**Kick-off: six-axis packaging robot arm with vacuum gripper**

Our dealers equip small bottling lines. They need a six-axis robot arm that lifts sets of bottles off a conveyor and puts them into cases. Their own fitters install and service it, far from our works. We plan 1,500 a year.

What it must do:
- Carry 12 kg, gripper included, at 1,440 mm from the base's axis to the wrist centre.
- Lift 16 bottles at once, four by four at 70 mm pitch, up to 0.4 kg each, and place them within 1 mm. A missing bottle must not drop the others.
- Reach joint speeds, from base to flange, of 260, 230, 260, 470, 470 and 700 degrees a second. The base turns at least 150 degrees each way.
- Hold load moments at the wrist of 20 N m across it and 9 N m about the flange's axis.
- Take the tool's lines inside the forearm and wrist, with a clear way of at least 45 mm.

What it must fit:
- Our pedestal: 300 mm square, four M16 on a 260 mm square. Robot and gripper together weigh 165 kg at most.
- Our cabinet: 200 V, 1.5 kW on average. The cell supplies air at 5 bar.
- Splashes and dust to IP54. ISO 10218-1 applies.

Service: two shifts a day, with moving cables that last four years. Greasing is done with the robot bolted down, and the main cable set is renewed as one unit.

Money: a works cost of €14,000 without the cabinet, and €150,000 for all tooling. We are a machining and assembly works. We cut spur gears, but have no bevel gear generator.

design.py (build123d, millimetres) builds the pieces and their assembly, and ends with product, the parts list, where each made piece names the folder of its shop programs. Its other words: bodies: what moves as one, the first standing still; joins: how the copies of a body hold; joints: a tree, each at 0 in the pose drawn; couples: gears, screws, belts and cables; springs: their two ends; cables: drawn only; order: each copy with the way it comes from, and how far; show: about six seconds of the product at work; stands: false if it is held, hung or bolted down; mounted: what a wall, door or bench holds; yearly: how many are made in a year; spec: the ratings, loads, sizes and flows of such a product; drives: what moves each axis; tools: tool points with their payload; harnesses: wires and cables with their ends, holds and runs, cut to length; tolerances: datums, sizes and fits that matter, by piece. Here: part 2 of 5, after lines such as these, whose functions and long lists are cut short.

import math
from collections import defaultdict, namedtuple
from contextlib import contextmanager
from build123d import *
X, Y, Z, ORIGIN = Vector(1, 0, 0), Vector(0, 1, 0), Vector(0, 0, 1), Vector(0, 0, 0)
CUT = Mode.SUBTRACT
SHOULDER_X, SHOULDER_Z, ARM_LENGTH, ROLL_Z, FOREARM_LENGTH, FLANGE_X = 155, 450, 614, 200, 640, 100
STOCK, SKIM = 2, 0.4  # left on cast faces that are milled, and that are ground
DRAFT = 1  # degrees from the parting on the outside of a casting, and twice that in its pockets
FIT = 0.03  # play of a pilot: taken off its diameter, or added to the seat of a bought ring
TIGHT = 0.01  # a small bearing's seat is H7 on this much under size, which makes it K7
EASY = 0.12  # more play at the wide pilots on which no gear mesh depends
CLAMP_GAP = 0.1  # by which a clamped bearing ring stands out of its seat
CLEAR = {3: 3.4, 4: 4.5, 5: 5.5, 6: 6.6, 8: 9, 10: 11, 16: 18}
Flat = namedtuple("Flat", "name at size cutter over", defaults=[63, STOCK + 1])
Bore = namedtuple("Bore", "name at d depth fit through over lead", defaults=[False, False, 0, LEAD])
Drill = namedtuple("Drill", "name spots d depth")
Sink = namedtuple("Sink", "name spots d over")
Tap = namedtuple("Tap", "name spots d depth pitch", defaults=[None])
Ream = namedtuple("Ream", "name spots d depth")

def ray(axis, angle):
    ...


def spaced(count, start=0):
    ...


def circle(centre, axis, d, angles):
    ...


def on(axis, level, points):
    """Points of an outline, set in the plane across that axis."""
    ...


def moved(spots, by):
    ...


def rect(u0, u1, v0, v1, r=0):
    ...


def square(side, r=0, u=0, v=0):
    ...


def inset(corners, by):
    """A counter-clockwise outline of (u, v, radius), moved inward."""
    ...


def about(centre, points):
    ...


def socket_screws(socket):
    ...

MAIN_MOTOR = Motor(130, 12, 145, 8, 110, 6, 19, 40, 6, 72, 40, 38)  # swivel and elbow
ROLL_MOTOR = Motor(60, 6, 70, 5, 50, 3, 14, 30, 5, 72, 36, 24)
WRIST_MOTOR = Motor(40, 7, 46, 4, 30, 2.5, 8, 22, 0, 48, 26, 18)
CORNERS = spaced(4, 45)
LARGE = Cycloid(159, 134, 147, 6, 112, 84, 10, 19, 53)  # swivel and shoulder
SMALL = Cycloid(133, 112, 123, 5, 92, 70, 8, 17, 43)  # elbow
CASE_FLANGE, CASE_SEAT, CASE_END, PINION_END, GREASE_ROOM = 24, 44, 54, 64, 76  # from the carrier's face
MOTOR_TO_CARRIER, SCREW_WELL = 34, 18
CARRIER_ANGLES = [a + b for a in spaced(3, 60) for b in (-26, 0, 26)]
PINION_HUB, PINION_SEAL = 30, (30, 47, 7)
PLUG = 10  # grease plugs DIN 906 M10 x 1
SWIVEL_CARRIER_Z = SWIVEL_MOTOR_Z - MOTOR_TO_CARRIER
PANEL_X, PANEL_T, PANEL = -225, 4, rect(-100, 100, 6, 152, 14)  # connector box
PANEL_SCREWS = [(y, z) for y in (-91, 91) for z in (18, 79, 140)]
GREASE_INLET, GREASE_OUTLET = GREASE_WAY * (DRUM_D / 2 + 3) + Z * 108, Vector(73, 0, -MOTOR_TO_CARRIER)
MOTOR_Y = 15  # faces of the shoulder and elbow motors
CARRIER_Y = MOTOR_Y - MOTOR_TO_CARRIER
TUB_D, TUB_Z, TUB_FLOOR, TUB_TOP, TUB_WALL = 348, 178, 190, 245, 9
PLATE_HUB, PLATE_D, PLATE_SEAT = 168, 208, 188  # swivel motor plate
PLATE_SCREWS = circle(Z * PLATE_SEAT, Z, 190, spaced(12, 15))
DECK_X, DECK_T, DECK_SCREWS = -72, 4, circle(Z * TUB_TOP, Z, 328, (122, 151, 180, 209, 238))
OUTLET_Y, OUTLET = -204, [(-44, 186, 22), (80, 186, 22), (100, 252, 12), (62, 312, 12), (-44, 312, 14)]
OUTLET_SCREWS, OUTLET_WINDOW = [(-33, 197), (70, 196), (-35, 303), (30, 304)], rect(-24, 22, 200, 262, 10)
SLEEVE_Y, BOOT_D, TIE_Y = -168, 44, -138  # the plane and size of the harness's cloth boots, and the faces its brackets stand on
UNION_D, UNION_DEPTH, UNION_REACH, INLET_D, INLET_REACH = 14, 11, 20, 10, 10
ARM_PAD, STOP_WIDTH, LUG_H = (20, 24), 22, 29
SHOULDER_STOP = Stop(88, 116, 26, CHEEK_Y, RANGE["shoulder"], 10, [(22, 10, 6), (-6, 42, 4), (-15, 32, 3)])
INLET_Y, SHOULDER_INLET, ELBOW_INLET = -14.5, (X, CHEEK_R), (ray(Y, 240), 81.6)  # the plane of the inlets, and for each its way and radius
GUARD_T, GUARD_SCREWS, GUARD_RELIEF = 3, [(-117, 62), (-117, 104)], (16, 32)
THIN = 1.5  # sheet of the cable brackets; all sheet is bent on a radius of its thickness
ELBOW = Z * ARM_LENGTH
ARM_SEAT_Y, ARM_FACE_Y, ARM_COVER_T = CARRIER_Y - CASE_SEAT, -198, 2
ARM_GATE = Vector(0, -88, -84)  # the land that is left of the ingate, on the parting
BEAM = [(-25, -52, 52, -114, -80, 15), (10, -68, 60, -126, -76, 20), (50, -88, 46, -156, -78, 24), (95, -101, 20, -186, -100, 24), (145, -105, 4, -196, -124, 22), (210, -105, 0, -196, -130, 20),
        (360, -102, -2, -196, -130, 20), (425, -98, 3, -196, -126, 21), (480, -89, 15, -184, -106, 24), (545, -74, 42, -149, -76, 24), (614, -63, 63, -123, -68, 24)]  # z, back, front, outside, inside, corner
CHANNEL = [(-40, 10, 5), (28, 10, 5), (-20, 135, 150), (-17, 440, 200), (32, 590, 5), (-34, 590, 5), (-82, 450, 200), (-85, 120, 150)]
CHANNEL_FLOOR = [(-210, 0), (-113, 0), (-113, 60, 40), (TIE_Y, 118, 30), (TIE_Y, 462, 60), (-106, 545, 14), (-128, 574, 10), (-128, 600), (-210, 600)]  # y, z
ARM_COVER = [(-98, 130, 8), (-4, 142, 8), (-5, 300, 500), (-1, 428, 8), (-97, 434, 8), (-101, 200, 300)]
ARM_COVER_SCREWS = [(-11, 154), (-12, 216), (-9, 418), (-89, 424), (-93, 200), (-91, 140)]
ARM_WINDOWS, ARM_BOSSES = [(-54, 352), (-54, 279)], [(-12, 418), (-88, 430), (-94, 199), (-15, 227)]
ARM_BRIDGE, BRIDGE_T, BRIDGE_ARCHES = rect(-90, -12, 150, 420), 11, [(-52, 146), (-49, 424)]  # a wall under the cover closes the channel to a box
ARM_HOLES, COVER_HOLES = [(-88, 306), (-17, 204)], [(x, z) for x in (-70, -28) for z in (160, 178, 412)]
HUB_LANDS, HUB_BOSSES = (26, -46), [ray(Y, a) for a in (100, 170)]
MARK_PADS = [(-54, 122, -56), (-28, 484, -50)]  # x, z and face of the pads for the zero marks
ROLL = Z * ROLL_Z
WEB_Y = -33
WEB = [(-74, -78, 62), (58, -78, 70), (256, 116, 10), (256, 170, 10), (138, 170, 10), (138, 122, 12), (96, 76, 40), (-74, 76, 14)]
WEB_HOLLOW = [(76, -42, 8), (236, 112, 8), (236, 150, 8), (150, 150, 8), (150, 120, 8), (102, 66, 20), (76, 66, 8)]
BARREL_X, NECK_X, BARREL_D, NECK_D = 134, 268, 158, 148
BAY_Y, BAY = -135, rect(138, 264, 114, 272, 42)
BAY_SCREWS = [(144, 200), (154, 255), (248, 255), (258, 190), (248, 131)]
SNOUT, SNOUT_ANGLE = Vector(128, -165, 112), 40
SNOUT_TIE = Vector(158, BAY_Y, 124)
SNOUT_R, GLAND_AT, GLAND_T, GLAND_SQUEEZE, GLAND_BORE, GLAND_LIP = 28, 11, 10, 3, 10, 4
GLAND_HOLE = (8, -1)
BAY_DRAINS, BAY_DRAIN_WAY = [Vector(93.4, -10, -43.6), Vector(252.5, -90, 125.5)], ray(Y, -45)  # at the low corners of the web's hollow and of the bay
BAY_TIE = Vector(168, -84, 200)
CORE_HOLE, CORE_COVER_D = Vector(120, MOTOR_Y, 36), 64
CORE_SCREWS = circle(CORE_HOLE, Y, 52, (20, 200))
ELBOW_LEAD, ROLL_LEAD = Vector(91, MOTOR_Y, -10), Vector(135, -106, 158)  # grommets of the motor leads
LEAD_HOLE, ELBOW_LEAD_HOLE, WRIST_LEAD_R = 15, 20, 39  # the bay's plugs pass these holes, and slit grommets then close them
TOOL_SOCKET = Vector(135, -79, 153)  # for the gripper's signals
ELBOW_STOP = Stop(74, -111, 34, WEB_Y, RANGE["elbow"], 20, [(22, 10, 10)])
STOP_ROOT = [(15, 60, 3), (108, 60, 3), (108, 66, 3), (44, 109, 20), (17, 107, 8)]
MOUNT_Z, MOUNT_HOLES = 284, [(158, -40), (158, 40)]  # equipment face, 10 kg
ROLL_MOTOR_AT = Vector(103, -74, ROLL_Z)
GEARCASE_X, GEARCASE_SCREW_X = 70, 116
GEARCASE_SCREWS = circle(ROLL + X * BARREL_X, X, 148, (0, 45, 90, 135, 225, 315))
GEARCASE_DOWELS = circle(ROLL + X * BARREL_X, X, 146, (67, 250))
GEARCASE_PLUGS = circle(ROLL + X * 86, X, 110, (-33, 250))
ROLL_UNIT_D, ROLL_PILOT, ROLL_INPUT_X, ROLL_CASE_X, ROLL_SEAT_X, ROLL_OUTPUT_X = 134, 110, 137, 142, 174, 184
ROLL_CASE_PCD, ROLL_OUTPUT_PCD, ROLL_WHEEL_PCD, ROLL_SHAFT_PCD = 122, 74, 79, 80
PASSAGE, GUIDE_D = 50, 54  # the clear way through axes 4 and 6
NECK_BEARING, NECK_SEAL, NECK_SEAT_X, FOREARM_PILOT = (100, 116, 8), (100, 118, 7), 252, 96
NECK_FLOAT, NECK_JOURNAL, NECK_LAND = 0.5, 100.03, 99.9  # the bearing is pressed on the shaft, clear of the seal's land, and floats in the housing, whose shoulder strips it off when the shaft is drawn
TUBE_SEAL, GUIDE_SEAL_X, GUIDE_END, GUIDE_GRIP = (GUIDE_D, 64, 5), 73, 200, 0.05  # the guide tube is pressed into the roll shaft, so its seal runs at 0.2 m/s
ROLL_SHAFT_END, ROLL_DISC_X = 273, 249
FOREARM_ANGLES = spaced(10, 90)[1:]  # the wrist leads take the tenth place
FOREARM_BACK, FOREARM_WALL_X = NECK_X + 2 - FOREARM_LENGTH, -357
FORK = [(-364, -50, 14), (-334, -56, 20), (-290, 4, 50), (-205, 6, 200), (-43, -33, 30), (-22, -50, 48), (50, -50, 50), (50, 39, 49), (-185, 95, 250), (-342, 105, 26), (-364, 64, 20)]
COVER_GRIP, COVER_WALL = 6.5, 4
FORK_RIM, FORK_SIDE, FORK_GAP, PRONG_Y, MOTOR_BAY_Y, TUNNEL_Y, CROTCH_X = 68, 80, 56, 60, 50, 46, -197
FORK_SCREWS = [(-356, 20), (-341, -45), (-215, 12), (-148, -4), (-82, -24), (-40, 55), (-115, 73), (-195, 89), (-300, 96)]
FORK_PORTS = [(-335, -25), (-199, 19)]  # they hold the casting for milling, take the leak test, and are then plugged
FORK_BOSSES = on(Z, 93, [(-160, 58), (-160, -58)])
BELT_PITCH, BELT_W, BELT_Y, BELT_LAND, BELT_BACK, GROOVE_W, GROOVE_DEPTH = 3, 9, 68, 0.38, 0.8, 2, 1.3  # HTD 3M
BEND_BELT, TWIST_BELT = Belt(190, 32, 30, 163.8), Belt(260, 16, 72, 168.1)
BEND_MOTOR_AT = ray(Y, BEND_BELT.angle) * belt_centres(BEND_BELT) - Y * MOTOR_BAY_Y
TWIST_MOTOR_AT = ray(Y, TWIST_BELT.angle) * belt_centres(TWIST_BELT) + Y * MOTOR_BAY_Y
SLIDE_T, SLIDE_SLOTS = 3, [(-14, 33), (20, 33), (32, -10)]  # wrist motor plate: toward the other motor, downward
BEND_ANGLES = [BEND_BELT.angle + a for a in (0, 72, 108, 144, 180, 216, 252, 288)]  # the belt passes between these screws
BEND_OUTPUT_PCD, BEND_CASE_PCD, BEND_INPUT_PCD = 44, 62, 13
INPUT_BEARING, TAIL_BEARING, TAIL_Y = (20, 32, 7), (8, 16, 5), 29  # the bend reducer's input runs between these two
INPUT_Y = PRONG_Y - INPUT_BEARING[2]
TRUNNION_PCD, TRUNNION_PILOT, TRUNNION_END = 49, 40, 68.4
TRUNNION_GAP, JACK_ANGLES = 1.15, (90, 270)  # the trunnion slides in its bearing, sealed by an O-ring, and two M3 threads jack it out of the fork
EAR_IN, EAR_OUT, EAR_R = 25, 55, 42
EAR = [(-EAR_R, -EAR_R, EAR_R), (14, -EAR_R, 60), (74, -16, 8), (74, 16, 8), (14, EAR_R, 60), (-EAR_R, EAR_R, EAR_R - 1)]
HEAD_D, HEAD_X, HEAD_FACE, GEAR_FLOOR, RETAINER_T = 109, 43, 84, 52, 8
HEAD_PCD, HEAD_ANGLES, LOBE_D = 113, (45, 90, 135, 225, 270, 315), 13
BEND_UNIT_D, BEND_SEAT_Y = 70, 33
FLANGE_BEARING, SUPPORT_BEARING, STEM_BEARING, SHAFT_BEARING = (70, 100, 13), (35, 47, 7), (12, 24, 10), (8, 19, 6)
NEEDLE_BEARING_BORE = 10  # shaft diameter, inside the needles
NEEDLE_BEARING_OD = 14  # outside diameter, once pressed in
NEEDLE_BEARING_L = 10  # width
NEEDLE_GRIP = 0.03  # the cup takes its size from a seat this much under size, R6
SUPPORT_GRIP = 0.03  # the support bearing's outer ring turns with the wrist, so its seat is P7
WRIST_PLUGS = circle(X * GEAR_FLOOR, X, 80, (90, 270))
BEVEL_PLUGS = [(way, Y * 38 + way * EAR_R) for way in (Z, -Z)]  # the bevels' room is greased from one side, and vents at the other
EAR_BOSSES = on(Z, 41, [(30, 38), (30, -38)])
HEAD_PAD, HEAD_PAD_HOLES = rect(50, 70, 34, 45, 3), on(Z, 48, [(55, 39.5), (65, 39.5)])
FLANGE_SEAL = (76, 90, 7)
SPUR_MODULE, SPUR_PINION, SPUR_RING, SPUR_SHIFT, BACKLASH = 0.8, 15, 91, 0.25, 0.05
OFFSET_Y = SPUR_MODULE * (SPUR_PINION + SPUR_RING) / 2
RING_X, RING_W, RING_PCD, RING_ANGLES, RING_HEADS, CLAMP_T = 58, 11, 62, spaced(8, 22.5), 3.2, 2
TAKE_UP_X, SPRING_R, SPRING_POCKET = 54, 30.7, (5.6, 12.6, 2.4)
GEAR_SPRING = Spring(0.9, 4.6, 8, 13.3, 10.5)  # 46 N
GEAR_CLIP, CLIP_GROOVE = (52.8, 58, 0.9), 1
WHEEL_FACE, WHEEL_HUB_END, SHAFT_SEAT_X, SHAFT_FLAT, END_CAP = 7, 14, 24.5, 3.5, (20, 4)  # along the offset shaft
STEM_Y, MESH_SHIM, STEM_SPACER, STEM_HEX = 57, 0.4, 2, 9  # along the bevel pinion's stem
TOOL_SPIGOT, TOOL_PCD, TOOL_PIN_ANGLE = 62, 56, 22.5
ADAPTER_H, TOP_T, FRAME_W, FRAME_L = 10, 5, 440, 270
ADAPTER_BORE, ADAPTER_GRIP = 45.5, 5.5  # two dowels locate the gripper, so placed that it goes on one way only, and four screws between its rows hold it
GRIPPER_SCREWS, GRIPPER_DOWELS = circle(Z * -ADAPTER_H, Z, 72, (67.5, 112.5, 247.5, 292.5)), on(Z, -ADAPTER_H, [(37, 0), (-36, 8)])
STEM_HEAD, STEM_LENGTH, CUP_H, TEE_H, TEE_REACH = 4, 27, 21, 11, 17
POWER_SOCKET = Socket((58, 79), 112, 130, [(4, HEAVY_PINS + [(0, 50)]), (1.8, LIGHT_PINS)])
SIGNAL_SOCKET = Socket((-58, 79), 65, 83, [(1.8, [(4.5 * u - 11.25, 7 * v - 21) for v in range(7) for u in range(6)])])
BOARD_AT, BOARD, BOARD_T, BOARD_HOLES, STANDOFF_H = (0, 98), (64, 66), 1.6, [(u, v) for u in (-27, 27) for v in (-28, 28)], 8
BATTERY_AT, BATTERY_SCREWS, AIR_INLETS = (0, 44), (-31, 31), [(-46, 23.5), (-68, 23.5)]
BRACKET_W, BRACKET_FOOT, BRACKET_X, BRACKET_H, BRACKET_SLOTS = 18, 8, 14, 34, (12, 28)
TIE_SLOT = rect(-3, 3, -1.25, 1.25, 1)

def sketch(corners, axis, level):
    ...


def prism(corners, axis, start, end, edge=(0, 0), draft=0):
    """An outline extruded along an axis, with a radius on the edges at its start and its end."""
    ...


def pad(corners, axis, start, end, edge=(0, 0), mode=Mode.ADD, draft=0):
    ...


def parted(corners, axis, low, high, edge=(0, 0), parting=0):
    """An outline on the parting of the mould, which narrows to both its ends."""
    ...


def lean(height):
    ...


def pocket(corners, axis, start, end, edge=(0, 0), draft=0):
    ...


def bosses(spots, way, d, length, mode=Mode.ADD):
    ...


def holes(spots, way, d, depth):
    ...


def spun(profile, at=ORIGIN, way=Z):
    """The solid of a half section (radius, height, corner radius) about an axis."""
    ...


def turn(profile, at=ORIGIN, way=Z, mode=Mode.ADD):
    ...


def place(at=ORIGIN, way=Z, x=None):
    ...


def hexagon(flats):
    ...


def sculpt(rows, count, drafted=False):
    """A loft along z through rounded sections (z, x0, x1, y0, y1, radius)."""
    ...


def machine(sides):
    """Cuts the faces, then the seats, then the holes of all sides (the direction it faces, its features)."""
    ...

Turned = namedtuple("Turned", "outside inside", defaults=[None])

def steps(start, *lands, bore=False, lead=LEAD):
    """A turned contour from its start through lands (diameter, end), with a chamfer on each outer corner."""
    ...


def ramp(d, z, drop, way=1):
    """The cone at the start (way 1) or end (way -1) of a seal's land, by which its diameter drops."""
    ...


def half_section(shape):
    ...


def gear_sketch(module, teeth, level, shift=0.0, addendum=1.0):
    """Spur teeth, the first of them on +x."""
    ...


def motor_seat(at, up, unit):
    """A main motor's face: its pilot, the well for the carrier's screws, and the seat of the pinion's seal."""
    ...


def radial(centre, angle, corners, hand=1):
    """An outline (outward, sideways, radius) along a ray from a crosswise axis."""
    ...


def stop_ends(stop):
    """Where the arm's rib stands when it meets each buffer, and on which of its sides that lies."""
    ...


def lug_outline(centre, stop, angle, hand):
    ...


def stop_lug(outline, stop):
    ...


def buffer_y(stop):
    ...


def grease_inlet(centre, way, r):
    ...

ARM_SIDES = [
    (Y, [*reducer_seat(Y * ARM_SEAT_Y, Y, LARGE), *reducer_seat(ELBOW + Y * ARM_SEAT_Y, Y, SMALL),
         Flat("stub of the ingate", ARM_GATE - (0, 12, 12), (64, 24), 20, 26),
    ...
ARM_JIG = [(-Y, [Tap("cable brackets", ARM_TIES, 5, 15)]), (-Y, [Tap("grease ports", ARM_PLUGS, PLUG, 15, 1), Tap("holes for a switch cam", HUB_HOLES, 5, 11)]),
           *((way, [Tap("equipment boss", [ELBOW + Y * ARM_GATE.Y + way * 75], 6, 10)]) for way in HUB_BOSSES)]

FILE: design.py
def lower_arm_casting():
    seat = -ARM_SEAT_Y - STOCK
    with BuildPart() as arm:
        sculpt(BEAM, 22, drafted=True)
        turn([(0, seat), (83.3, seat), (83.8, -ARM_GATE.Y), (83.3, 104, 4), (62, 107, 20), (48, 119, 20), (0, 119)], way=-Y)  # shoulder hub
        turn([(0, seat), (69.5, seat), (70, -ARM_GATE.Y), (68, 128, 28), (0, 128)], ELBOW, -Y)  # elbow hub
        pad(ARM_COVER, Y, -170, ARM_FACE_Y - STOCK, draft=DRAFT)
        parted(rect(-20, 20, ARM_GATE.Z - STOCK, ARM_GATE.Z + 10, 1), Y, ARM_GATE.Y - 11, ARM_GATE.Y + 11, parting=ARM_GATE.Y)
        for x, z, y in MARK_PADS:
            pad(rect(x - 20, x + 20, z - 14, z + 14, 7), Y, -132, y, edge=(0, 2), draft=DRAFT)
        for hub, stop in ((ORIGIN, SHOULDER_STOP), (ELBOW, ELBOW_STOP)):  # ribs that meet the buffers
            for inner, outer, root, top, r in ((stop.radius - 12, 135, -120, ARM_SEAT_Y - 1, 4), (stop.radius, stop.radius + STOP_WIDTH, ARM_SEAT_Y - 1, stop.face - 4, 1.5)):
                half = stop.rib / 2 + lean(buffer_y(stop) - root)
                pad(radial(hub, stop.angle, rect(inner, outer, -half, half, r)), Y, root, top, draft=DRAFT)
        with BuildPart(mode=CUT):  # channel for the harness
            pad(CHANNEL, Y, -210, -90)
            pad(CHANNEL_FLOOR, X, -100, 50, mode=Mode.INTERSECT)
        with BuildPart():
            pad(ARM_BRIDGE, Y, ARM_FACE_Y - STOCK, ARM_FACE_Y + BRIDGE_T)
            holes(on(Y, TIE_Y, BRIDGE_ARCHES), -Y, 66, 70)
        for hub, floor in ((ORIGIN, 104), (ELBOW, 116)):  # the hubs are cored
            turn([(0, 80), (44, 80), (42, floor, 6), (0, floor)], hub, -Y, CUT)
        holes(on(Y, -145, ARM_WINDOWS), Y, 50, 25)
        bosses(on(Y, -122, ARM_BOSSES), -Y, 17, 15)
        for angle in HUB_LANDS:
            pad(radial(ORIGIN, angle, rect(74, 86, -9, 9, 2)), Y, -104.5, ARM_SEAT_Y - 1)
        for way in HUB_BOSSES:
            bosses([ELBOW + Y * ARM_GATE.Y + way * 75], -way, 22, 14)
    return arm.part


def make_lower_arm():
    with BuildPart() as arm:
        add(lower_arm_casting())
        machine(ARM_SIDES + ARM_JIG)
    return arm.part


ELBOW_SIDES = [
    (Y, [Flat("motor face", (40, MOTOR_Y, 0), (236, 146), 20), *motor_seat(Y * MOTOR_Y, Y, SMALL),
         Drill("lead hole", [ELBOW_LEAD], ELBOW_LEAD_HOLE, 11),
         Tap("core cover screws", CORE_SCREWS, 4, 12),
         Tap("zero mark holes", on(Y, 73, [(257, z) for z in (225, 233, 241, 249)]), 4, 6)]),
    (-Y, [Flat("bay face", (184, BAY_Y, 178), (176, 200)),
          Bore("reducer well", Y * WEB_Y, SMALL.body + 6, CARRIER_Y - 4 - WEB_Y),
          Bore("carrier pilot", Y * (CARRIER_Y - 4), SMALL.carrier, 4, fit=True),
          Tap("cover screws", on(Y, BAY_Y, BAY_SCREWS), 4, 9),
          Tap("cable brackets", [SNOUT_TIE, BAY_TIE], 5, 10)]),
    (-X, [Bore("gear case face", ROLL + X * (BARREL_X - STOCK), 168, STOCK, over=1),
          Bore("reducer room", ROLL + X * BARREL_X, ROLL_UNIT_D + 1, ROLL_SEAT_X - BARREL_X),
          Bore("reducer pilot", ROLL + X * ROLL_SEAT_X, ROLL_PILOT, 15, fit=True, through=True),
          Tap("reducer screws", circle(ROLL + X * ROLL_SEAT_X, X, ROLL_CASE_PCD, spaced(8)), 6, 16),
          Tap("gear case screws", GEARCASE_SCREWS, 5, 14),
          Ream("dowels", GEARCASE_DOWELS, 4, 8),
          Drill("lead hole", [ROLL_LEAD], LEAD_HOLE, 11),
          Tap("tool socket", [TOOL_SOCKET], PLUG, 11, 1)]),
    (X, [Flat("neck face", ROLL + X * NECK_X, (156, 156)),
         Bore("seal seat", ROLL + X * NECK_X, NECK_SEAL[1], NECK_SEAL[2], fit=True),
         Bore("bearing seat", ROLL + X * (NECK_X - NECK_SEAL[2]), NECK_BEARING[1] + FIT, NECK_X - NECK_SEAL[2] - NECK_SEAT_X + NECK_FLOAT, fit=True),
         Bore("shaft passage", ROLL + X * (NECK_SEAT_X - NECK_FLOAT), 111, 6, through=True)]),
    (Z, [Flat("equipment face", (158, 0, MOUNT_Z), (30, 110)),
         Tap("equipment holes", on(Z, MOUNT_Z, MOUNT_HOLES), 6, 12)])]
ELBOW_JIG = [grease_inlet(ORIGIN, *ELBOW_INLET), (BAY_DRAIN_WAY, [Tap("drains", BAY_DRAINS, PLUG, 15, 1)])]


def snout_outline(start, end, half):
    return [(p.X, p.Z, 4) for p in (SNOUT + ray(Y, SNOUT_ANGLE) * a + ray(Y, SNOUT_ANGLE + 90) * b for a, b, _ in rect(start, end, -half, half))]


def elbow_casting():
    with BuildPart() as housing:
        parted(WEB, Y, WEB_Y, MOTOR_Y - 3, edge=(7, 7))
        parted(STOP_ROOT, Y, WEB_Y, MOTOR_Y - 3, edge=(2, 2))
        lower, upper = stop_ends(ELBOW_STOP)
        outer, inner = radial(ORIGIN, (lower[0] + upper[0]) / 2 + 180, [(107, 0, 40), (79, 0, 40)])
        stop_lug([*lug_outline(ORIGIN, ELBOW_STOP, *lower), outer, *lug_outline(ORIGIN, ELBOW_STOP, *upper), inner], ELBOW_STOP)
        fillet(faces().filter_by(Plane.XZ).filter_by_position(Axis.Y, WEB_Y - 0.1, WEB_Y + 0.1).sort_by(SortBy.AREA)[-1].inner_wires().edges(), 3)
        sculpt([(50, 110, 170, -26, 5, 10), (90, 122, 222, -37, 16, 14), (125, 139, 253, -52, 35, 18), (172, 140, 259, -64, 62, 18)], 7)  # the web flares into the barrel
        pad(inset(BAY, lean(BAY_Y + 20)), Y, -20, BAY_Y - STOCK, draft=DRAFT)  # cable bay
        pad(snout_outline(10, 50, 34), Y, BAY_Y - STOCK, BAY_Y + 8)
        pad(square(136, 14), Y, 0, MOTOR_Y + STOCK, draft=DRAFT)
        for at, d in ((CORE_HOLE, CORE_COVER_D + 2), (ELBOW_LEAD, ELBOW_LEAD_HOLE + 10)):
            turn([(0, -8), (d / 2 + 0.3, -8), (d / 2, STOCK), (0, STOCK)], at, Y)
        bosses([ROLL_LEAD], X, 26, 8)
        bosses([TOOL_SOCKET], X, 20, 8)
        pocket(inset(BAY, 6), Y, BAY_Y - STOCK, -26)
        pocket(WEB_HOLLOW, Y, WEB_Y + 7, MOTOR_Y - 10, edge=(3, 3))
        pocket(rect(160, 226, 112, 150, 10), Y, -40, 0)
        holes([CORE_HOLE + Y * STOCK], -Y, 40, 16)
        bosses(on(Y, BAY_Y - STOCK, BAY_SCREWS), Y, 11, 22)
        bosses([SNOUT_TIE - Y * STOCK], Y, 12, 10)
        pad(rect(-34, -15, 66, 86, 3), Y, 0, WEB_Y + 1, draft=DRAFT)  # fin for the zero mark; it runs on to the parting
        turn([(0, BARREL_X - STOCK), (BARREL_D / 2, BARREL_X - STOCK), (BARREL_D / 2 - 1, 200, 300), (NECK_D / 2, NECK_X + STOCK), (0, NECK_X + STOCK)], ROLL, X)  # barrel
        bosses(moved(GEARCASE_SCREWS, -X * STOCK), X, 15, 24)
        bosses([BAY_TIE], Y, 24, 12)
        with BuildPart():  # equipment face
            pad([(147, -51, 10), (169, -51, 10), (170, 0), (169, 51, 10), (147, 51, 10), (146, 0)], Z, 250, MOUNT_Z + 2 * STOCK)
            pad([(-52, 250), (52, 250), (52, MOUNT_Z + STOCK - 0.5), (0, MOUNT_Z + STOCK + 0.5), (-52, MOUNT_Z + STOCK - 0.5)], X, 140, 180, mode=Mode.INTERSECT)
        pad(rect(248, 266, 218, 256, 4), Y, 40, 73, edge=(0, 2), draft=DRAFT)  # pad for the zero mark
        turn([(0, 188), (71, 188, 4), (68, 247, 4), (0, 247)], ROLL, X, CUT)  # room for the wrist leads' loop
        pocket(rect(190, 245, 176, 224, 10), Y, -90, -40)
    return housing.part


def make_elbow_housing():
    with BuildPart() as housing:
        add(elbow_casting())
        machine(ELBOW_SIDES + ELBOW_JIG)
    return housing.part


GEARCASE_SIDES = [
    (X, [Flat("joint face", ROLL + X * BARREL_X, (172, 172)),
         Bore("seal seat", ROLL + X * (GUIDE_SEAL_X + 6), TUBE_SEAL[1], 6, fit=True),
         Bore("tube passage", ROLL + X * GUIDE_SEAL_X, GUIDE_D + 2, 5, through=True),
         Drill("screw holes", GEARCASE_SCREWS, CLEAR[5], 40),
         Ream("dowels", GEARCASE_DOWELS, 4.02, 9)]),
    (-X, [Sink("screw faces", moved(GEARCASE_SCREWS, X * (GEARCASE_SCREW_X - BARREL_X)), 10, 24),
          Sink("plug faces", GEARCASE_PLUGS, 14, 5),
          Tap("grease ports", GEARCASE_PLUGS, PLUG, 20, 1)]),
    (-Y, [Bore("motor face", ROLL_MOTOR_AT - Y * STOCK, 88, STOCK, over=5),
          Bore("motor pilot", ROLL_MOTOR_AT, ROLL_MOTOR.spigot, 47, fit=True),
          Tap("motor screws", circle(ROLL_MOTOR_AT, Y, ROLL_MOTOR.pcd, CORNERS), ROLL_MOTOR.bolt, 11.5)])]


def gearcase_casting():
    face = BARREL_X + STOCK
    with BuildPart() as case:
        turn([(0, GEARCASE_X), (38, GEARCASE_X, 4), (41, 82, 5), (75, 94, 18), (BARREL_D / 2 - 1, face), (0, face)], ROLL, X)
        bosses(moved(GEARCASE_SCREWS, X * STOCK), -X, 15, face - GEARCASE_SCREW_X + 1)
        turn([(0, 0), (30.5, 0), (30.5, 54, 8), (0, 54)], ROLL_MOTOR_AT, Y)  # bulge round the pinion
        pad(square(61, 5, ROLL_MOTOR_AT.X, ROLL_Z), Y, ROLL_MOTOR_AT.Y - STOCK, ROLL_MOTOR_AT.Y + 16)
        bosses(GEARCASE_PLUGS, X, 18, 12)
        turn([(0, GUIDE_SEAL_X + 6), (34.5, GUIDE_SEAL_X + 6, 1.5), (36, 89, 4), (56, 97, 10), (60, face), (0, face)], ROLL, X, CUT)
    return case.part


def make_roll_gear_case():
    with BuildPart() as case:
        add(gearcase_casting())
        machine(GEARCASE_SIDES)
    return case.part


BAY_COVER_SIDES = [
    (Y, [Flat("joint face", (184, BAY_Y, 178), (176, 200)), Drill("screw holes", on(Y, BAY_Y, BAY_SCREWS), CLEAR[4], 7)]),
    (-Y, [Sink("screw faces", on(Y, BAY_Y - 5, BAY_SCREWS), 8, 6)])]


def snout_section(r, back):
    return [(back, r), (-r, r, r - 1), (-r, -r, r - 1), (back, -r)]


def snout_place(along):
    return place(SNOUT + ray(Y, SNOUT_ANGLE) * along, ray(Y, SNOUT_ANGLE), Y)


def bay_cover_casting():
    face = BAY_Y + STOCK
    with BuildPart() as cover:
        pad(BAY, Y, BAY_Y - 6, face, edge=(2, 0))
        pad(inset(BAY, 11), Y, -199, face, edge=(24, 0))
        for wall, length in ((4, 84), (5.5, 6)):  # snout and collar
            add(snout_place(0) * prism(snout_section(SNOUT_R + wall, face - SNOUT.Y), Z, 0, length))
        pocket(inset(BAY, 15), Y, -195, face, edge=(20, 0))
        for r, start, end in ((SNOUT_R - GLAND_LIP, 0, 86), (SNOUT_R, 0, GLAND_AT - GLAND_LIP), (SNOUT_R, GLAND_AT, GLAND_AT + GLAND_T), (SNOUT_R, GLAND_AT + GLAND_T + GLAND_LIP, 86)):
            add(snout_place(0) * prism(snout_section(r, 40), Z, start, end), mode=CUT)
    return cover.part


def make_snout_gland():
    """As it is cut; a slit from its back lets it over the harness"""
    back = BAY_Y - SNOUT.Y
    with BuildPart() as gland:
        pad(snout_section(SNOUT_R + GLAND_SQUEEZE, back), Z, 0, GLAND_T)
        holes(on(Z, 0, [GLAND_HOLE]), Z, GLAND_BORE, GLAND_T)
        pocket(rect(GLAND_HOLE[0], back, GLAND_HOLE[1] - 0.3, GLAND_HOLE[1] + 0.3), Z, 0, GLAND_T)
    return gland.part


def make_elbow_side_cover():
    with BuildPart() as cover:
        add(bay_cover_casting())
        machine(BAY_COVER_SIDES)
    return cover.part


def slide_place(motor):
    """Where a wrist motor's plate lies: its z points out of the forearm, its x toward the other motor."""
    hand = math.copysign(1, motor.Y)
    return place(motor, Y * hand, X * hand)


def slide_screws(motor):
    return [(slide_place(motor) * Pos(u, v)).position for u, v in SLIDE_SLOTS]


def fork_side(motor, pilot):
    hand = math.copysign(1, motor.Y)
    return [Flat("cover face", (-160, hand * FORK_RIM, 24), (436, 170), over=5),
            Flat("motor plate seat", motor + Vector(hand * 8, 0, -9), (71, 65), 10, FORK_RIM - MOTOR_BAY_Y + 1),
            Bore("pivot face", Y * hand * (PRONG_Y + STOCK), 76, STOCK, over=1),
            Bore("pivot bore", Y * hand * PRONG_Y, pilot, 6, fit=True, through=True),
            Tap("cover screws", on(Y, hand * FORK_RIM, FORK_SCREWS), 4, 7.5),
            Tap("motor plate screws", slide_screws(motor), 4, 8.5)]


FOREARM_SIDES = [
    (Y, [*fork_side(TWIST_MOTOR_AT, TRUNNION_PILOT), Tap("trunnion screws", circle(Y * PRONG_Y, Y, TRUNNION_PCD, spaced(6)), 3, 7)]),
    (-Y, [*fork_side(BEND_MOTOR_AT, INPUT_BEARING[1]), Drill("reducer screws", circle(-Y * PRONG_Y, Y, BEND_OUTPUT_PCD, BEND_ANGLES), CLEAR[4], 6)]),
    (X, [Flat("fork gap", X * -32, (2 * FORK_GAP, 84), 20, 64)]),
    (-X, [Flat("back face", X * FOREARM_BACK, (150, 150)),
          Bore("shaft pilot", X * FOREARM_BACK, FOREARM_PILOT, 3, fit=True),
          Bore("hose passage", X * (FOREARM_BACK + 3), PASSAGE, 11, through=True),
          Drill("shaft screws", circle(X * (FOREARM_BACK + 3), X, ROLL_SHAFT_PCD, FOREARM_ANGLES), CLEAR[5], 11),
          Drill("lead hole", [(FOREARM_BACK + 3, 0, WRIST_LEAD_R)], LEAD_HOLE, 13)])]
FOREARM_JIG = [(way, [Tap("test ports", on(way, MOTOR_BAY_Y + 1.6, FORK_PORTS), PLUG, 10, 1)]) for way in (Y, -Y)]
FOREARM_TOP = [(Z, [Tap("equipment bosses", FORK_BOSSES, 5, 8)])]


def forearm_casting():
    gap = FORK_GAP + 0.5
    tunnel = [(hand * y, z, r) for hand in (1, -1) for y, z, r in [(TUNNEL_Y, -80, 0), (TUNNEL_Y, 19, 6), (36, 27, 4), (33, 39, 5)][::hand]]
    with BuildPart() as forearm:
        turn([(0, FOREARM_BACK - STOCK), (72, FOREARM_BACK - STOCK), (71, -361, 4), (52, -338), (0, -338)], way=X)  # collar
        pad(square(200, 0, FOREARM_BACK), Y, -FORK_RIM - STOCK, FORK_RIM + STOCK, mode=Mode.INTERSECT)
        parted(inset(FORK, -lean(FORK_RIM)), Y, -FORK_RIM - STOCK, FORK_RIM + STOCK)
        pocket(tunnel, X, FOREARM_WALL_X, -150)
        pocket([(60, -gap), (60, gap), (-112, gap, 250), (CROTCH_X, 40, 46), (CROTCH_X, -40, 46), (-112, -gap, 250)], Z, -80, 120)  # fork
        pad(rect(-14, 14, 26, 46, 8), X, FOREARM_WALL_X - 1, -271, edge=(0, 4))  # duct for the wrist leads
        pocket([(-355, 44, 4), (-203, 44, 4), (-203, 91, 4), (-339, 100, 20), (-355, 70, 10)], Y, -45, 45, edge=(3, 3))  # motor room
        pocket(rect(-9, 9, 31, 50, 4), X, -355, -276)
        for motor, other in ((TWIST_MOTOR_AT, BEND_MOTOR_AT), (BEND_MOTOR_AT, TWIST_MOTOR_AT)):  # belt bays
            hand = math.copysign(1, motor.Y)
            pocket(inset(FORK, 5), Y, hand * (FORK_RIM + STOCK), hand * (PRONG_Y + 1), draft=2 * DRAFT)
            pocket([(-357, -42, 5), (-338, -45, 8), (-295, 12, 40), (-190, 12, 6), (-190, 88, 6), (-338, 98, 19), (-357, 62, 12)], Y, hand * 62, hand * (MOTOR_BAY_Y + 1.6), draft=2 * DRAFT)
            pocket(rect(motor.X - 24, motor.X + 24, 45, 89, 4), Y, hand * 40, hand * 55)
            pocket(rect(*sorted((motor.X + hand * 45, other.X + hand * 15)), 48, 86, 8), Y, hand * 40, hand * 55)  # hand hole to the plugs
            pocket(rect(*sorted((motor.X, motor.X + hand * 56)), 48, 70), Y, hand * 40, hand * 55)  # the motor goes in with its plugs on
            bosses([Y * hand * (gap - STOCK)], Y * hand, 58, STOCK + 1)
            bosses([Y * hand * PRONG_Y], Y * hand, 72, STOCK)
            post = slide_screws(motor)[2]
            pad(rect(post.X - 6, post.X + 6, post.Z - 6, 97, 4), Y, hand * 38, hand * 48)
            for spot in on(Y, hand * (FORK_RIM + STOCK), FORK_SCREWS):
                depth = 13 if spot.X > -190 else 20
                turn([(0, 0), (5.8, 0), (6.2, depth), (0, depth)], spot, -Y * hand)
        bosses(FORK_BOSSES, -Z, 15, 15)  # for equipment
    return forearm.part


def make_forearm():
    with BuildPart() as forearm:
        add(forearm_casting())
        machine(FOREARM_SIDES + FOREARM_JIG + FOREARM_TOP)
    return forearm.part


def fork_cover_sides(hand):
    return [(-Y * hand, [Flat("sealing face", (-157, hand * FORK_RIM, 24), (430, 170)), Drill("screw holes", on(Y, hand * FORK_RIM, FORK_SCREWS), CLEAR[4], 9.2),
                         *[Sink("relief for the pulley's screw", [Y * (FORK_SIDE - COVER_WALL + 1)], 16, 2)] * (hand > 0)]),
            (Y * hand, [Sink("screw heads", on(Y, hand * (FORK_RIM + COVER_GRIP), FORK_SCREWS), 8.5, 7)])]


def fork_cover_casting(hand):
    lobe = STOCK + FORK_SIDE - FORK_RIM - 2.5
    with BuildPart() as cover:
        pad(FORK, Y, FORK_RIM - STOCK, FORK_SIDE, edge=(0, 5), draft=2)
        pocket(inset(FORK, 5), Y, FORK_RIM - STOCK, FORK_SIDE - COVER_WALL, edge=(0, 2), draft=3)
        add([spun([(0, 0), (6.6, 0), (6.1, lobe, 1), (0, lobe)], s, Y) for s in on(Y, FORK_RIM - STOCK, FORK_SCREWS)])  # lobes round the screws
        add([spun([(0, 0), (3.3, 0), (3.8, 3.5), (0, 3.5)], s, Y) for s in on(Y, FORK_SIDE - 3.2, FORK_SCREWS)], mode=CUT)
        if hand < 0:
            mirror(about=Plane.XZ, mode=Mode.REPLACE)
    return cover.part


def make_fork_cover(hand):
    with BuildPart() as cover:
        add(fork_cover_casting(hand))
        machine(fork_cover_sides(hand))
    return cover.part


WRIST_SIDES = [
    (X, [Flat("head face", X * (HEAD_FACE - CLAMP_GAP), (120, 134)),
         Bore("flange bearing seat", X * (HEAD_FACE - CLAMP_GAP), FLANGE_BEARING[1], FLANGE_BEARING[2] - CLAMP_GAP, fit=True),
         Bore("gear room", X * (HEAD_FACE - FLANGE_BEARING[2]), 96, HEAD_FACE - FLANGE_BEARING[2] - GEAR_FLOOR),
         Bore("tube seal seat", X * GEAR_FLOOR, TUBE_SEAL[1], TUBE_SEAL[2], fit=True),
         Bore("tube passage", X * (GEAR_FLOOR - TUBE_SEAL[2]), TUBE_SEAL[0] + 2, 4, through=True),
         Flat("room for the pinion", (GEAR_FLOOR, OFFSET_Y, 0), (14.9, 16), 12, HEAD_FACE - GEAR_FLOOR),
         Bore("needle bearing seat", (GEAR_FLOOR, OFFSET_Y, 0), NEEDLE_BEARING_OD - NEEDLE_GRIP, NEEDLE_BEARING_L, fit=True, lead=0.3),
         Drill("offset shaft passage", [(GEAR_FLOOR - NEEDLE_BEARING_L, OFFSET_Y, 0)], 12.5, 13),
         Tap("grease ports", WRIST_PLUGS, 6, 11),
         Tap("retainer screws", circle(X * HEAD_FACE, X, HEAD_PCD, HEAD_ANGLES), 4, 10)]),
    (-X, [Bore("end cap seat", (-EAR_R, OFFSET_Y, 0), END_CAP[0], EAR_R + SHAFT_SEAT_X, fit=True),
          Bore("offset bearing seat", (SHAFT_SEAT_X, OFFSET_Y, 0), SHAFT_BEARING[1] - TIGHT, SHAFT_BEARING[2], fit=True, lead=0.3)]),
    (Y, [Flat("left ear", (16, EAR_OUT, 0), (124, 90)),
         Bore("support bearing seat", Y * EAR_OUT, SUPPORT_BEARING[1] - SUPPORT_GRIP, SUPPORT_BEARING[2], fit=True),
         Bore("bevel room", Y * (EAR_OUT - SUPPORT_BEARING[2]), SUPPORT_BEARING[1] - 3, 19.5)]),
    (-Y, [Flat("right ear", (16, -EAR_OUT, 0), (124, 90)),
          Bore("reducer seat", -Y * EAR_OUT, BEND_UNIT_D, EAR_OUT - BEND_SEAT_Y, fit=True),
          Bore("tail bearing seat", -Y * BEND_SEAT_Y, TAIL_BEARING[1] - TIGHT, BEND_SEAT_Y - TAIL_Y, fit=True, lead=0.3),
          Sink("relief for its inner ring", [-Y * (TAIL_Y - 0.6)], 13, 1),
          Tap("reducer screws", circle(-Y * BEND_SEAT_Y, Y, BEND_CASE_PCD, spaced(8)), 3, 9)])]
WRIST_JIG = [(Z, [Tap("equipment bosses", EAR_BOSSES, 4, 11), Tap("zero mark holes", HEAD_PAD_HOLES, 3, 5)]), *((way, [Drill("grease way", [at], 5, 21), Tap("grease port", [at], 6, 10)]) for way, at in BEVEL_PLUGS)]


def wrist_casting():
    with BuildPart() as wrist:
        turn([(0, HEAD_X), (HEAD_D / 2 - 1, HEAD_X, 6), (HEAD_D / 2, HEAD_FACE + STOCK), (0, HEAD_FACE + STOCK)], way=X)
        for hand in (1, -1):
            pad(EAR, Y, hand * EAR_IN, hand * (EAR_OUT + STOCK), edge=(5, 4))
        bosses(EAR_BOSSES, -Z, 11, 12)
        pad(HEAD_PAD, Z, 16, HEAD_PAD_HOLES[0].Z, draft=DRAFT)  # pad for the zero mark
        for spot in circle(X * (HEAD_FACE + STOCK), X, HEAD_PCD, HEAD_ANGLES):
            turn([(0, 0), (LOBE_D / 2, 0), (LOBE_D / 2, 34, 5), (0, 34)], spot, -X)
    return wrist.part


def make_wrist_body():
    with BuildPart() as wrist:
        add(wrist_casting())
        machine(WRIST_SIDES + WRIST_JIG)
    return wrist.part


def motor_plate_shape():
    face = -MOTOR_TO_CARRIER
    return Turned(steps(face, (PLATE_HUB - FIT - EASY, SWIVEL_CARRIER_Z - PLATE_SEAT), (PLATE_D, 2), (LARGE.body, 4)),
                  steps(face, (MAIN_MOTOR.spigot, face + 7), (LARGE.carrier_pcd + 20, face + SCREW_WELL), (PINION_SEAL[1], face + SCREW_WELL + PINION_SEAL[2]),
                        (PINION_HUB + 6, 0), (LARGE.carrier, 4), bore=True))


VENT_AT, VENT_WAY = Vector(PLATE_HUB / 2 + 1, 0, -18.4), ray(Y, -12)
MOTOR_PLATE_SIDES = [(-Z, [Drill("grease way", [GREASE_OUTLET], 6, 18), Tap("grease outlet", [GREASE_OUTLET], PLUG, 9, 1),
                           Tap("motor screws", circle(Z * -MOTOR_TO_CARRIER, Z, MAIN_MOTOR.pcd, CORNERS), MAIN_MOTOR.bolt, 21),
                           Drill("carrier screws", circle(Z * (SCREW_WELL - MOTOR_TO_CARRIER), Z, LARGE.carrier_pcd, CARRIER_ANGLES), CLEAR[LARGE.carrier_bolt], 17),
                           Drill("turret screws", [(s.X, s.Y, SWIVEL_CARRIER_Z - PLATE_SEAT) for s in PLATE_SCREWS], CLEAR[8], 13)]),
                     (VENT_WAY, [Drill("grease way", [VENT_AT], 6, 70), Tap("plug", [VENT_AT], 8, 10.5)])]
PINION_START, PINION_HUB_END, MOTOR_SHAFT_END = -24, 13, MAIN_MOTOR.reach - MOTOR_TO_CARRIER
PINION_KEYWAY = (MAIN_MOTOR.key, 12.3, PINION_START + 22)  # width, reach from the axis, end

def pinion_shape(unit):
    lands = steps(PINION_START, (PINION_HUB, PINION_HUB_END), (unit.pinion - 3, CASE_END - 1), (unit.pinion + 2, PINION_END), lead=0.3)
    return Turned(lands[:2] + ramp(PINION_HUB, PINION_HUB_END, 3, -1) + lands[4:],
                  steps(PINION_START, (MAIN_MOTOR.shaft, MOTOR_SHAFT_END), (CLEAR[6], PINION_END), bore=True, lead=0.3))


NECK_JOURNAL_END = NECK_SEAT_X + NECK_BEARING[2]
ROLL_SHAFT = Turned(steps(ROLL_OUTPUT_X - 3, (58 - FIT, ROLL_OUTPUT_X), (88, ROLL_OUTPUT_X + 7), (60, ROLL_DISC_X), (104, NECK_SEAT_X), (NECK_JOURNAL, NECK_JOURNAL_END), (NECK_LAND, ROLL_SHAFT_END))[:-2]
                    + ramp(NECK_LAND, ROLL_SHAFT_END - 3.5, NECK_LAND - FOREARM_PILOT, -1) + steps(NECK_X, (FOREARM_PILOT - FIT - EASY, ROLL_SHAFT_END))[2:],
                    steps(ROLL_OUTPUT_X - 3, (GUIDE_D - GUIDE_GRIP, GUIDE_END), (PASSAGE, ROLL_SHAFT_END), bore=True))
ROLL_SHAFT_SIDES = [(-Z, [Drill("reducer screws", circle(Z * ROLL_OUTPUT_X, Z, ROLL_OUTPUT_PCD, spaced(10)), CLEAR[5], 8)]),
                    (Z, [Tap("forearm screws", circle(Z * ROLL_SHAFT_END, Z, ROLL_SHAFT_PCD, FOREARM_ANGLES), 5, 12),
                         Drill("key holes", circle(Z * ROLL_SHAFT_END, Z, ROLL_OUTPUT_PCD, spaced(10)), 6.6, 25),
                         Drill("lead hole", [(0, WRIST_LEAD_R, ROLL_SHAFT_END)], LEAD_HOLE, 25)])]
GUIDE_TUBE = Turned(ramp(GUIDE_D, GEARCASE_X + 1, 2.6) + steps(GEARCASE_X, (GUIDE_D, GUIDE_END))[2:], steps(GEARCASE_X + 1, (PASSAGE, GUIDE_END), bore=True, lead=0.3))
INNER_RING_X = HEAD_FACE - FLANGE_BEARING[2]
CLIP_SEAT = [(TUBE_SEAL[0] / 2, TAKE_UP_X - CLIP_GROOVE), (GEAR_CLIP[0] / 2, TAKE_UP_X - CLIP_GROOVE), (GEAR_CLIP[0] / 2, TAKE_UP_X), (TUBE_SEAL[0] / 2, TAKE_UP_X)]
TOOL_FLANGE = Turned(ramp(TUBE_SEAL[0], HEAD_X + 1, 2.6) + CLIP_SEAT + steps(TAKE_UP_X, (TUBE_SEAL[0], INNER_RING_X + 0.2), (FLANGE_BEARING[0], HEAD_FACE), (FLANGE_SEAL[0], FLANGE_X), lead=0.3)[2:-2]
                     + ramp(FLANGE_SEAL[0], FLANGE_X - 5, 4.5, -1) + steps(HEAD_FACE, (FLANGE_SEAL[0], FLANGE_X - 5), (TOOL_SPIGOT - FIT, FLANGE_X), lead=0.3)[-3:],
                     steps(HEAD_X + 1, (PASSAGE, FLANGE_X), bore=True, lead=0.3))
TOOL_FLANGE_SIDES = [(Z, [Tap("tool screws", circle(Z * FLANGE_X, Z, TOOL_PCD, spaced(8)), 4, 11.5), Ream("pin hole", circle(Z * FLANGE_X, Z, TOOL_PCD, [TOOL_PIN_ANGLE]), 4, 6)]),
                     (-Z, [Tap("ring gear screws", circle(Z * (INNER_RING_X + 0.2), Z, RING_PCD, RING_ANGLES), 3, 8)])]
RING_TIP, PINION_TIP = SPUR_MODULE * (SPUR_RING + 2 - 2 * SPUR_SHIFT), SPUR_MODULE * (SPUR_PINION + 2 + 2 * SPUR_SHIFT)
RING_GEAR = Turned(steps(RING_X, (RING_TIP, RING_X + RING_W), lead=0.3), steps(RING_X, (TUBE_SEAL[0] + FIT, RING_X + RING_W), bore=True))
TAKE_UP_GEAR = Turned(steps(TAKE_UP_X, (RING_TIP, RING_X), lead=0.3), steps(TAKE_UP_X, (TUBE_SEAL[0] + FIT, RING_X), bore=True, lead=0.2))
RING_SCREWS = circle(Z * (RING_X + RING_HEADS), Z, RING_PCD, RING_ANGLES)


def spring_pockets(hand):
    """Each half of the ring gear takes half of each spring, and bears on one of its ends."""
    width, length, depth = SPRING_POCKET
    return [Flat("spring pocket", ray(Z, a) * SPRING_R + ray(Z, a + 90) * (hand * (length - GEAR_SPRING.fitted) / 2) + Z * (RING_X + hand * depth), (length, width) if a % 180 else (width, length), 2, depth)
            for a in spaced(4)]


RING_GEAR_SIDES = [(-Z, [*spring_pockets(1), Sink("screw heads", RING_SCREWS, 6, RING_HEADS), Drill("screw holes", RING_SCREWS, CLEAR[3], RING_W - 2)])]
TAKE_UP_SIDES = [(Z, spring_pockets(-1))]
JOURNAL_START, JOURNAL_END, SPUR_START, SPUR_END, END_THREAD = WHEEL_FACE + 0.5, SHAFT_SEAT_X + SHAFT_BEARING[2], TAKE_UP_X - 0.5, RING_X + RING_W - 1, 10
JOURNAL = SHAFT_BEARING[0] - 0.01
OFFSET_SHAFT = Turned(steps(JOURNAL_START, (JOURNAL, JOURNAL_END), (NEEDLE_BEARING_BORE, SPUR_START), (PINION_TIP, SPUR_END), lead=0.3))
OFFSET_SHAFT_SIDES = [(X, [Flat("flat for the bevel wheel", (SHAFT_FLAT, 0, WHEEL_HUB_END - 4.5), (14, 10), 5, 1)]), (-Z, [Tap("end screw", [Z * JOURNAL_START], 4, END_THREAD)])]
STEM_SHOULDER = STEM_Y + STEM_BEARING[2]
TRUNNION = Turned(steps(EAR_OUT - SUPPORT_BEARING[2], (SUPPORT_BEARING[0] - FIT, EAR_OUT + TRUNNION_GAP), (TRUNNION_PILOT - FIT, PRONG_Y), (56, PRONG_Y + 4), (31, TRUNNION_END)),
                  steps(EAR_OUT - SUPPORT_BEARING[2], (31.5, STEM_Y), (STEM_BEARING[1] - TIGHT, STEM_SHOULDER), (21, TRUNNION_END), bore=True, lead=0.3))
TRUNNION_SIDES = [(Z, [Drill("screw holes", circle(Z * (PRONG_Y + 4), Z, TRUNNION_PCD, spaced(6)), CLEAR[3], 5), Tap("jacking threads", circle(Z * (PRONG_Y + 4), Z, TRUNNION_PCD, JACK_ANGLES), 3, 5.2)])]
PULLEY_IN, PULLEY_OUT = BELT_Y - 5, BELT_Y + 5
WEB_IN, WEB_OUT = STEM_SHOULDER + STEM_SPACER, PULLEY_OUT - 1  # the twist pulley's screw clamps web, spacer, the bearing's one inner ring and the shim against the pinion


def pulley_d(teeth):
    return round(teeth * BELT_PITCH / math.pi - 2 * BELT_LAND, 2)


BEND_PULLEY = Turned(steps(INPUT_Y - 3, (8 - FIT, INPUT_Y), (INPUT_BEARING[0], PRONG_Y), (23, PULLEY_IN), (pulley_d(BEND_BELT.driven), PULLEY_OUT), lead=0.3))
BEND_PULLEY_SCREWS = circle(Z * (INPUT_Y + 14), Z, BEND_INPUT_PCD, spaced(3))
BEND_PULLEY_SIDES = [(Z, [Sink("screw heads", BEND_PULLEY_SCREWS, 6, 7), Drill("screw holes", BEND_PULLEY_SCREWS, CLEAR[3], 15)])]
TWIST_PULLEY = Turned(steps(PULLEY_IN, (pulley_d(TWIST_BELT.driven), PULLEY_OUT), lead=0.3), steps(PULLEY_IN, (59, WEB_IN), (STEM_HEX, WEB_OUT), (13, PULLEY_OUT), bore=True, lead=0.3))
ADAPTER = Turned(steps(-ADAPTER_H, (84, 3)), steps(-ADAPTER_H, (ADAPTER_BORE, 0), (TOOL_SPIGOT, 3), bore=True))
ADAPTER_SCREWS = circle(Z * -ADAPTER_GRIP, Z, TOOL_PCD, spaced(8))
ADAPTER_SIDES = [(-Z, [Sink("screw heads", ADAPTER_SCREWS, 8, ADAPTER_H - ADAPTER_GRIP), Drill("screw holes", ADAPTER_SCREWS, CLEAR[4], ADAPTER_GRIP + 1), Tap("gripper screws", GRIPPER_SCREWS, 6, ADAPTER_H + 5.2),
                       Ream("pin hole", circle(Z * -ADAPTER_H, Z, TOOL_PCD, [90 - TOOL_PIN_ANGLE]), 4.02, ADAPTER_H + 1), Ream("dowels", GRIPPER_DOWELS, 4, 8)])]
PICK_STEM = Turned(steps(-STEM_HEAD, (13, 0), (8, STEM_LENGTH)), [(2.5, -STEM_HEAD), (2.5, 2), (2.1, 2), (2.1, STEM_LENGTH - 6), (2.5, STEM_LENGTH - 6), (2.5, STEM_LENGTH)])


def make_turned(shape, sides=()):
    with BuildPart() as piece:
        revolve(half_section(shape), Axis.Z)
        machine(sides)
    return piece.part


def hob(module, teeth, start, end, shift=0.0):
    """Cuts the gaps of spur teeth."""
    rim = Wire.make_circle(module * (teeth / 2 + 3), Plane.XY.offset(start))
    extrude(Face(rim, [gear_sketch(module, teeth, start, shift, 1.06).outer_wire()]), amount=end - start, dir=Z, mode=CUT)


def make_input_pinion(unit):
    width, reach, end = PINION_KEYWAY
    with BuildPart() as pinion:
        revolve(half_section(pinion_shape(unit)), Axis.Z)
        hob(1, unit.pinion, CASE_END - 1, PINION_END)
        pocket(rect(0, reach, -width / 2, width / 2), Z, PINION_START, end)
    return pinion.part


def make_gear_half(blank, sides):
    with BuildPart() as gear:
        revolve(half_section(blank), Axis.Z)
        hob(SPUR_MODULE, SPUR_RING, blank.outside[0][1], blank.outside[-1][1], -SPUR_SHIFT)
        machine(sides)
    return gear.part


def make_ring_gear():
    return make_gear_half(RING_GEAR, RING_GEAR_SIDES)


def make_take_up_gear():
    return make_gear_half(TAKE_UP_GEAR, TAKE_UP_SIDES)


def make_offset_pinion_shaft():
    with BuildPart() as shaft:
        revolve(half_section(OFFSET_SHAFT), Axis.Z)
        hob(SPUR_MODULE, SPUR_PINION, SPUR_START, SPUR_END, SPUR_SHIFT)
        machine(OFFSET_SHAFT_SIDES)
    return shaft.part


def belt_grooves(teeth):
    r = pulley_d(teeth) / 2
    groove = sketch([(r - GROOVE_DEPTH, -GROOVE_W / 2, GROOVE_W / 2), (r + 0.1, -GROOVE_W / 2), (r + 0.1, GROOVE_W / 2), (r - GROOVE_DEPTH, GROOVE_W / 2, GROOVE_W / 2)], Z, PULLEY_IN)
    extrude([Rot(0, 0, a) * groove for a in spaced(teeth)], amount=PULLEY_OUT - PULLEY_IN, dir=Z, mode=CUT)


def make_bend_pulley():
    with BuildPart() as pulley:
        revolve(half_section(BEND_PULLEY), Axis.Z)
        belt_grooves(BEND_BELT.driven)
        machine(BEND_PULLEY_SIDES)
    return pulley.part


def make_twist_pulley():
    with BuildPart() as pulley:
        revolve(half_section(TWIST_PULLEY), Axis.Z)
        belt_grooves(TWIST_BELT.driven)
        pocket(hexagon(STEM_HEX + 0.05), Z, PULLEY_IN, PULLEY_OUT)
    return pulley.part


# ======== Pieces from sheet, bar and profile

Sheet = namedtuple("Sheet", "thickness outline holes windows sides", defaults=[(), ()])  # holes: (diameter, points); an outline that is a number is round


def flat(spots):
    return [(Vector(s).X, Vector(s).Y) for s in spots]


def socket_window(socket, u=0, v=0):
    return rect(u - 17.5, u + 17.5, v - socket.window / 2, v + socket.window / 2, 2)


SOCKET_SPOTS = [spot for socket in (POWER_SOCKET, SIGNAL_SOCKET) for spot in about(socket.at, socket_screws(socket))]
BOARD_SPOTS, BATTERY_SPOTS = about(BOARD_AT, BOARD_HOLES), about(BATTERY_AT, [(u, 0) for u in BATTERY_SCREWS])
CONNECTOR_PLATE = Sheet(PANEL_T, PANEL, [(CLEAR[5], PANEL_SCREWS), (INLET_D + 0.4, AIR_INLETS)], [socket_window(socket, *socket.at) for socket in (POWER_SOCKET, SIGNAL_SOCKET)],
                        [(Z, [Tap("socket screws", on(Z, PANEL_T, SOCKET_SPOTS), 4, 6), Tap("standoffs and battery", on(Z, PANEL_T, BOARD_SPOTS + BATTERY_SPOTS), 3, 6)])])
DECK_EDGE = [(p.X, p.Y, TUB_D / 2 - 1) for p in circle(ORIGIN, Z, TUB_D / math.cos(math.radians(15)), (135, 165, 195, 225))]
DECK = Sheet(DECK_T, [(DECK_X, 159, 4), *DECK_EDGE, (DECK_X, -159, 4)], [(CLEAR[5], flat(DECK_SCREWS))], (), [(Z, [Tap("guard screws", on(Z, DECK_T, GUARD_SCREWS), 4, 6)])])
OUTLET_COVER = Sheet(2, inset(OUTLET, 1), [(CLEAR[5], OUTLET_SCREWS)])
ARM_LID = Sheet(ARM_COVER_T, ARM_COVER, [(CLEAR[5], ARM_COVER_SCREWS), (3, COVER_HOLES)])
CORE_COVER = Sheet(2, CORE_COVER_D, [(CLEAR[4], flat(circle(ORIGIN, Z, 52, (0, 180))))])
SLIDE = Sheet(SLIDE_T, rect(-24, 40, -22, 40, 4), [(WRIST_MOTOR.spigot + 0.2, [(0, 0)]), (CLEAR[4], flat(circle(ORIGIN, Z, WRIST_MOTOR.pcd, CORNERS)))],
              [rect(u - 4, u + 4, v - 2.3, v + 2.3, 2.25) for u, v in SLIDE_SLOTS])
CLAMP_RING = Sheet(CLAMP_T, 78, [(TUBE_SEAL[0] + 0.3, [(0, 0)]), (CLEAR[3], flat(circle(ORIGIN, Z, RING_PCD, RING_ANGLES)))])
INPUT_KEEPER = Sheet(THIN, 53, [(INPUT_BEARING[1] - 3, [(0, 0)]), (CLEAR[4], flat(circle(ORIGIN, Z, BEND_OUTPUT_PCD, BEND_ANGLES)))])
RETAINER_SCREWS = circle(Z * (RETAINER_T - 4), Z, HEAD_PCD, HEAD_ANGLES)
RETAINER_SIDES = [(Z, [Bore("seal seat", Z * RETAINER_T, FLANGE_SEAL[1], RETAINER_T + 0.5, fit=True, through=True), Sink("screw heads", RETAINER_SCREWS, 8, 4), Drill("screw holes", RETAINER_SCREWS, CLEAR[4], 4.5)])]


def sheet_blank(sheet):
    with BuildPart() as blank:
        if isinstance(sheet.outline, list):
            pad(sheet.outline, Z, 0, sheet.thickness)
        else:
            bosses([ORIGIN], Z, sheet.outline, sheet.thickness)
        for d, points in sheet.holes:
            holes(on(Z, 0, points), Z, d, sheet.thickness)
        for window in sheet.windows:
            pocket(window, Z, 0, sheet.thickness)
    return blank.part


def make_sheet(sheet):
    with BuildPart() as piece:
        add(sheet_blank(sheet))
        machine(sheet.sides)
    return piece.part


def retainer_blank():
    with BuildPart() as blank:
        with BuildSketch():
            Circle(HEAD_D / 2)
            with Locations(*circle(ORIGIN, Z, HEAD_PCD, HEAD_ANGLES)):
                Circle(LOBE_D / 2)
            fillet([v for v in vertices() if abs(v.Y) > 1 and abs(math.hypot(v.X, v.Y) - HEAD_D / 2) < 0.01], 4)
            Circle(FLANGE_SEAL[1] / 2 - STOCK, mode=CUT)
        extrude(amount=RETAINER_T)
    return blank.part


def make_bearing_retainer():
    with BuildPart() as retainer:
        add(retainer_blank())
        machine(RETAINER_SIDES)
    return retainer.part


def make_cable_bracket():
    x, t = BRACKET_X, THIN
    with BuildPart() as bracket:
        pad([(-BRACKET_FOOT, 0), (x + t, 0, 2 * t), (x + t, BRACKET_H), (x, BRACKET_H), (x, t, t), (-BRACKET_FOOT, t)], Y, -BRACKET_W / 2, BRACKET_W / 2)
        holes([ORIGIN], Z, CLEAR[5], t)
        for z in BRACKET_SLOTS:
            pocket([(u, z + v, r) for u, v, r in TIE_SLOT], X, x, x + t)
    return bracket.part
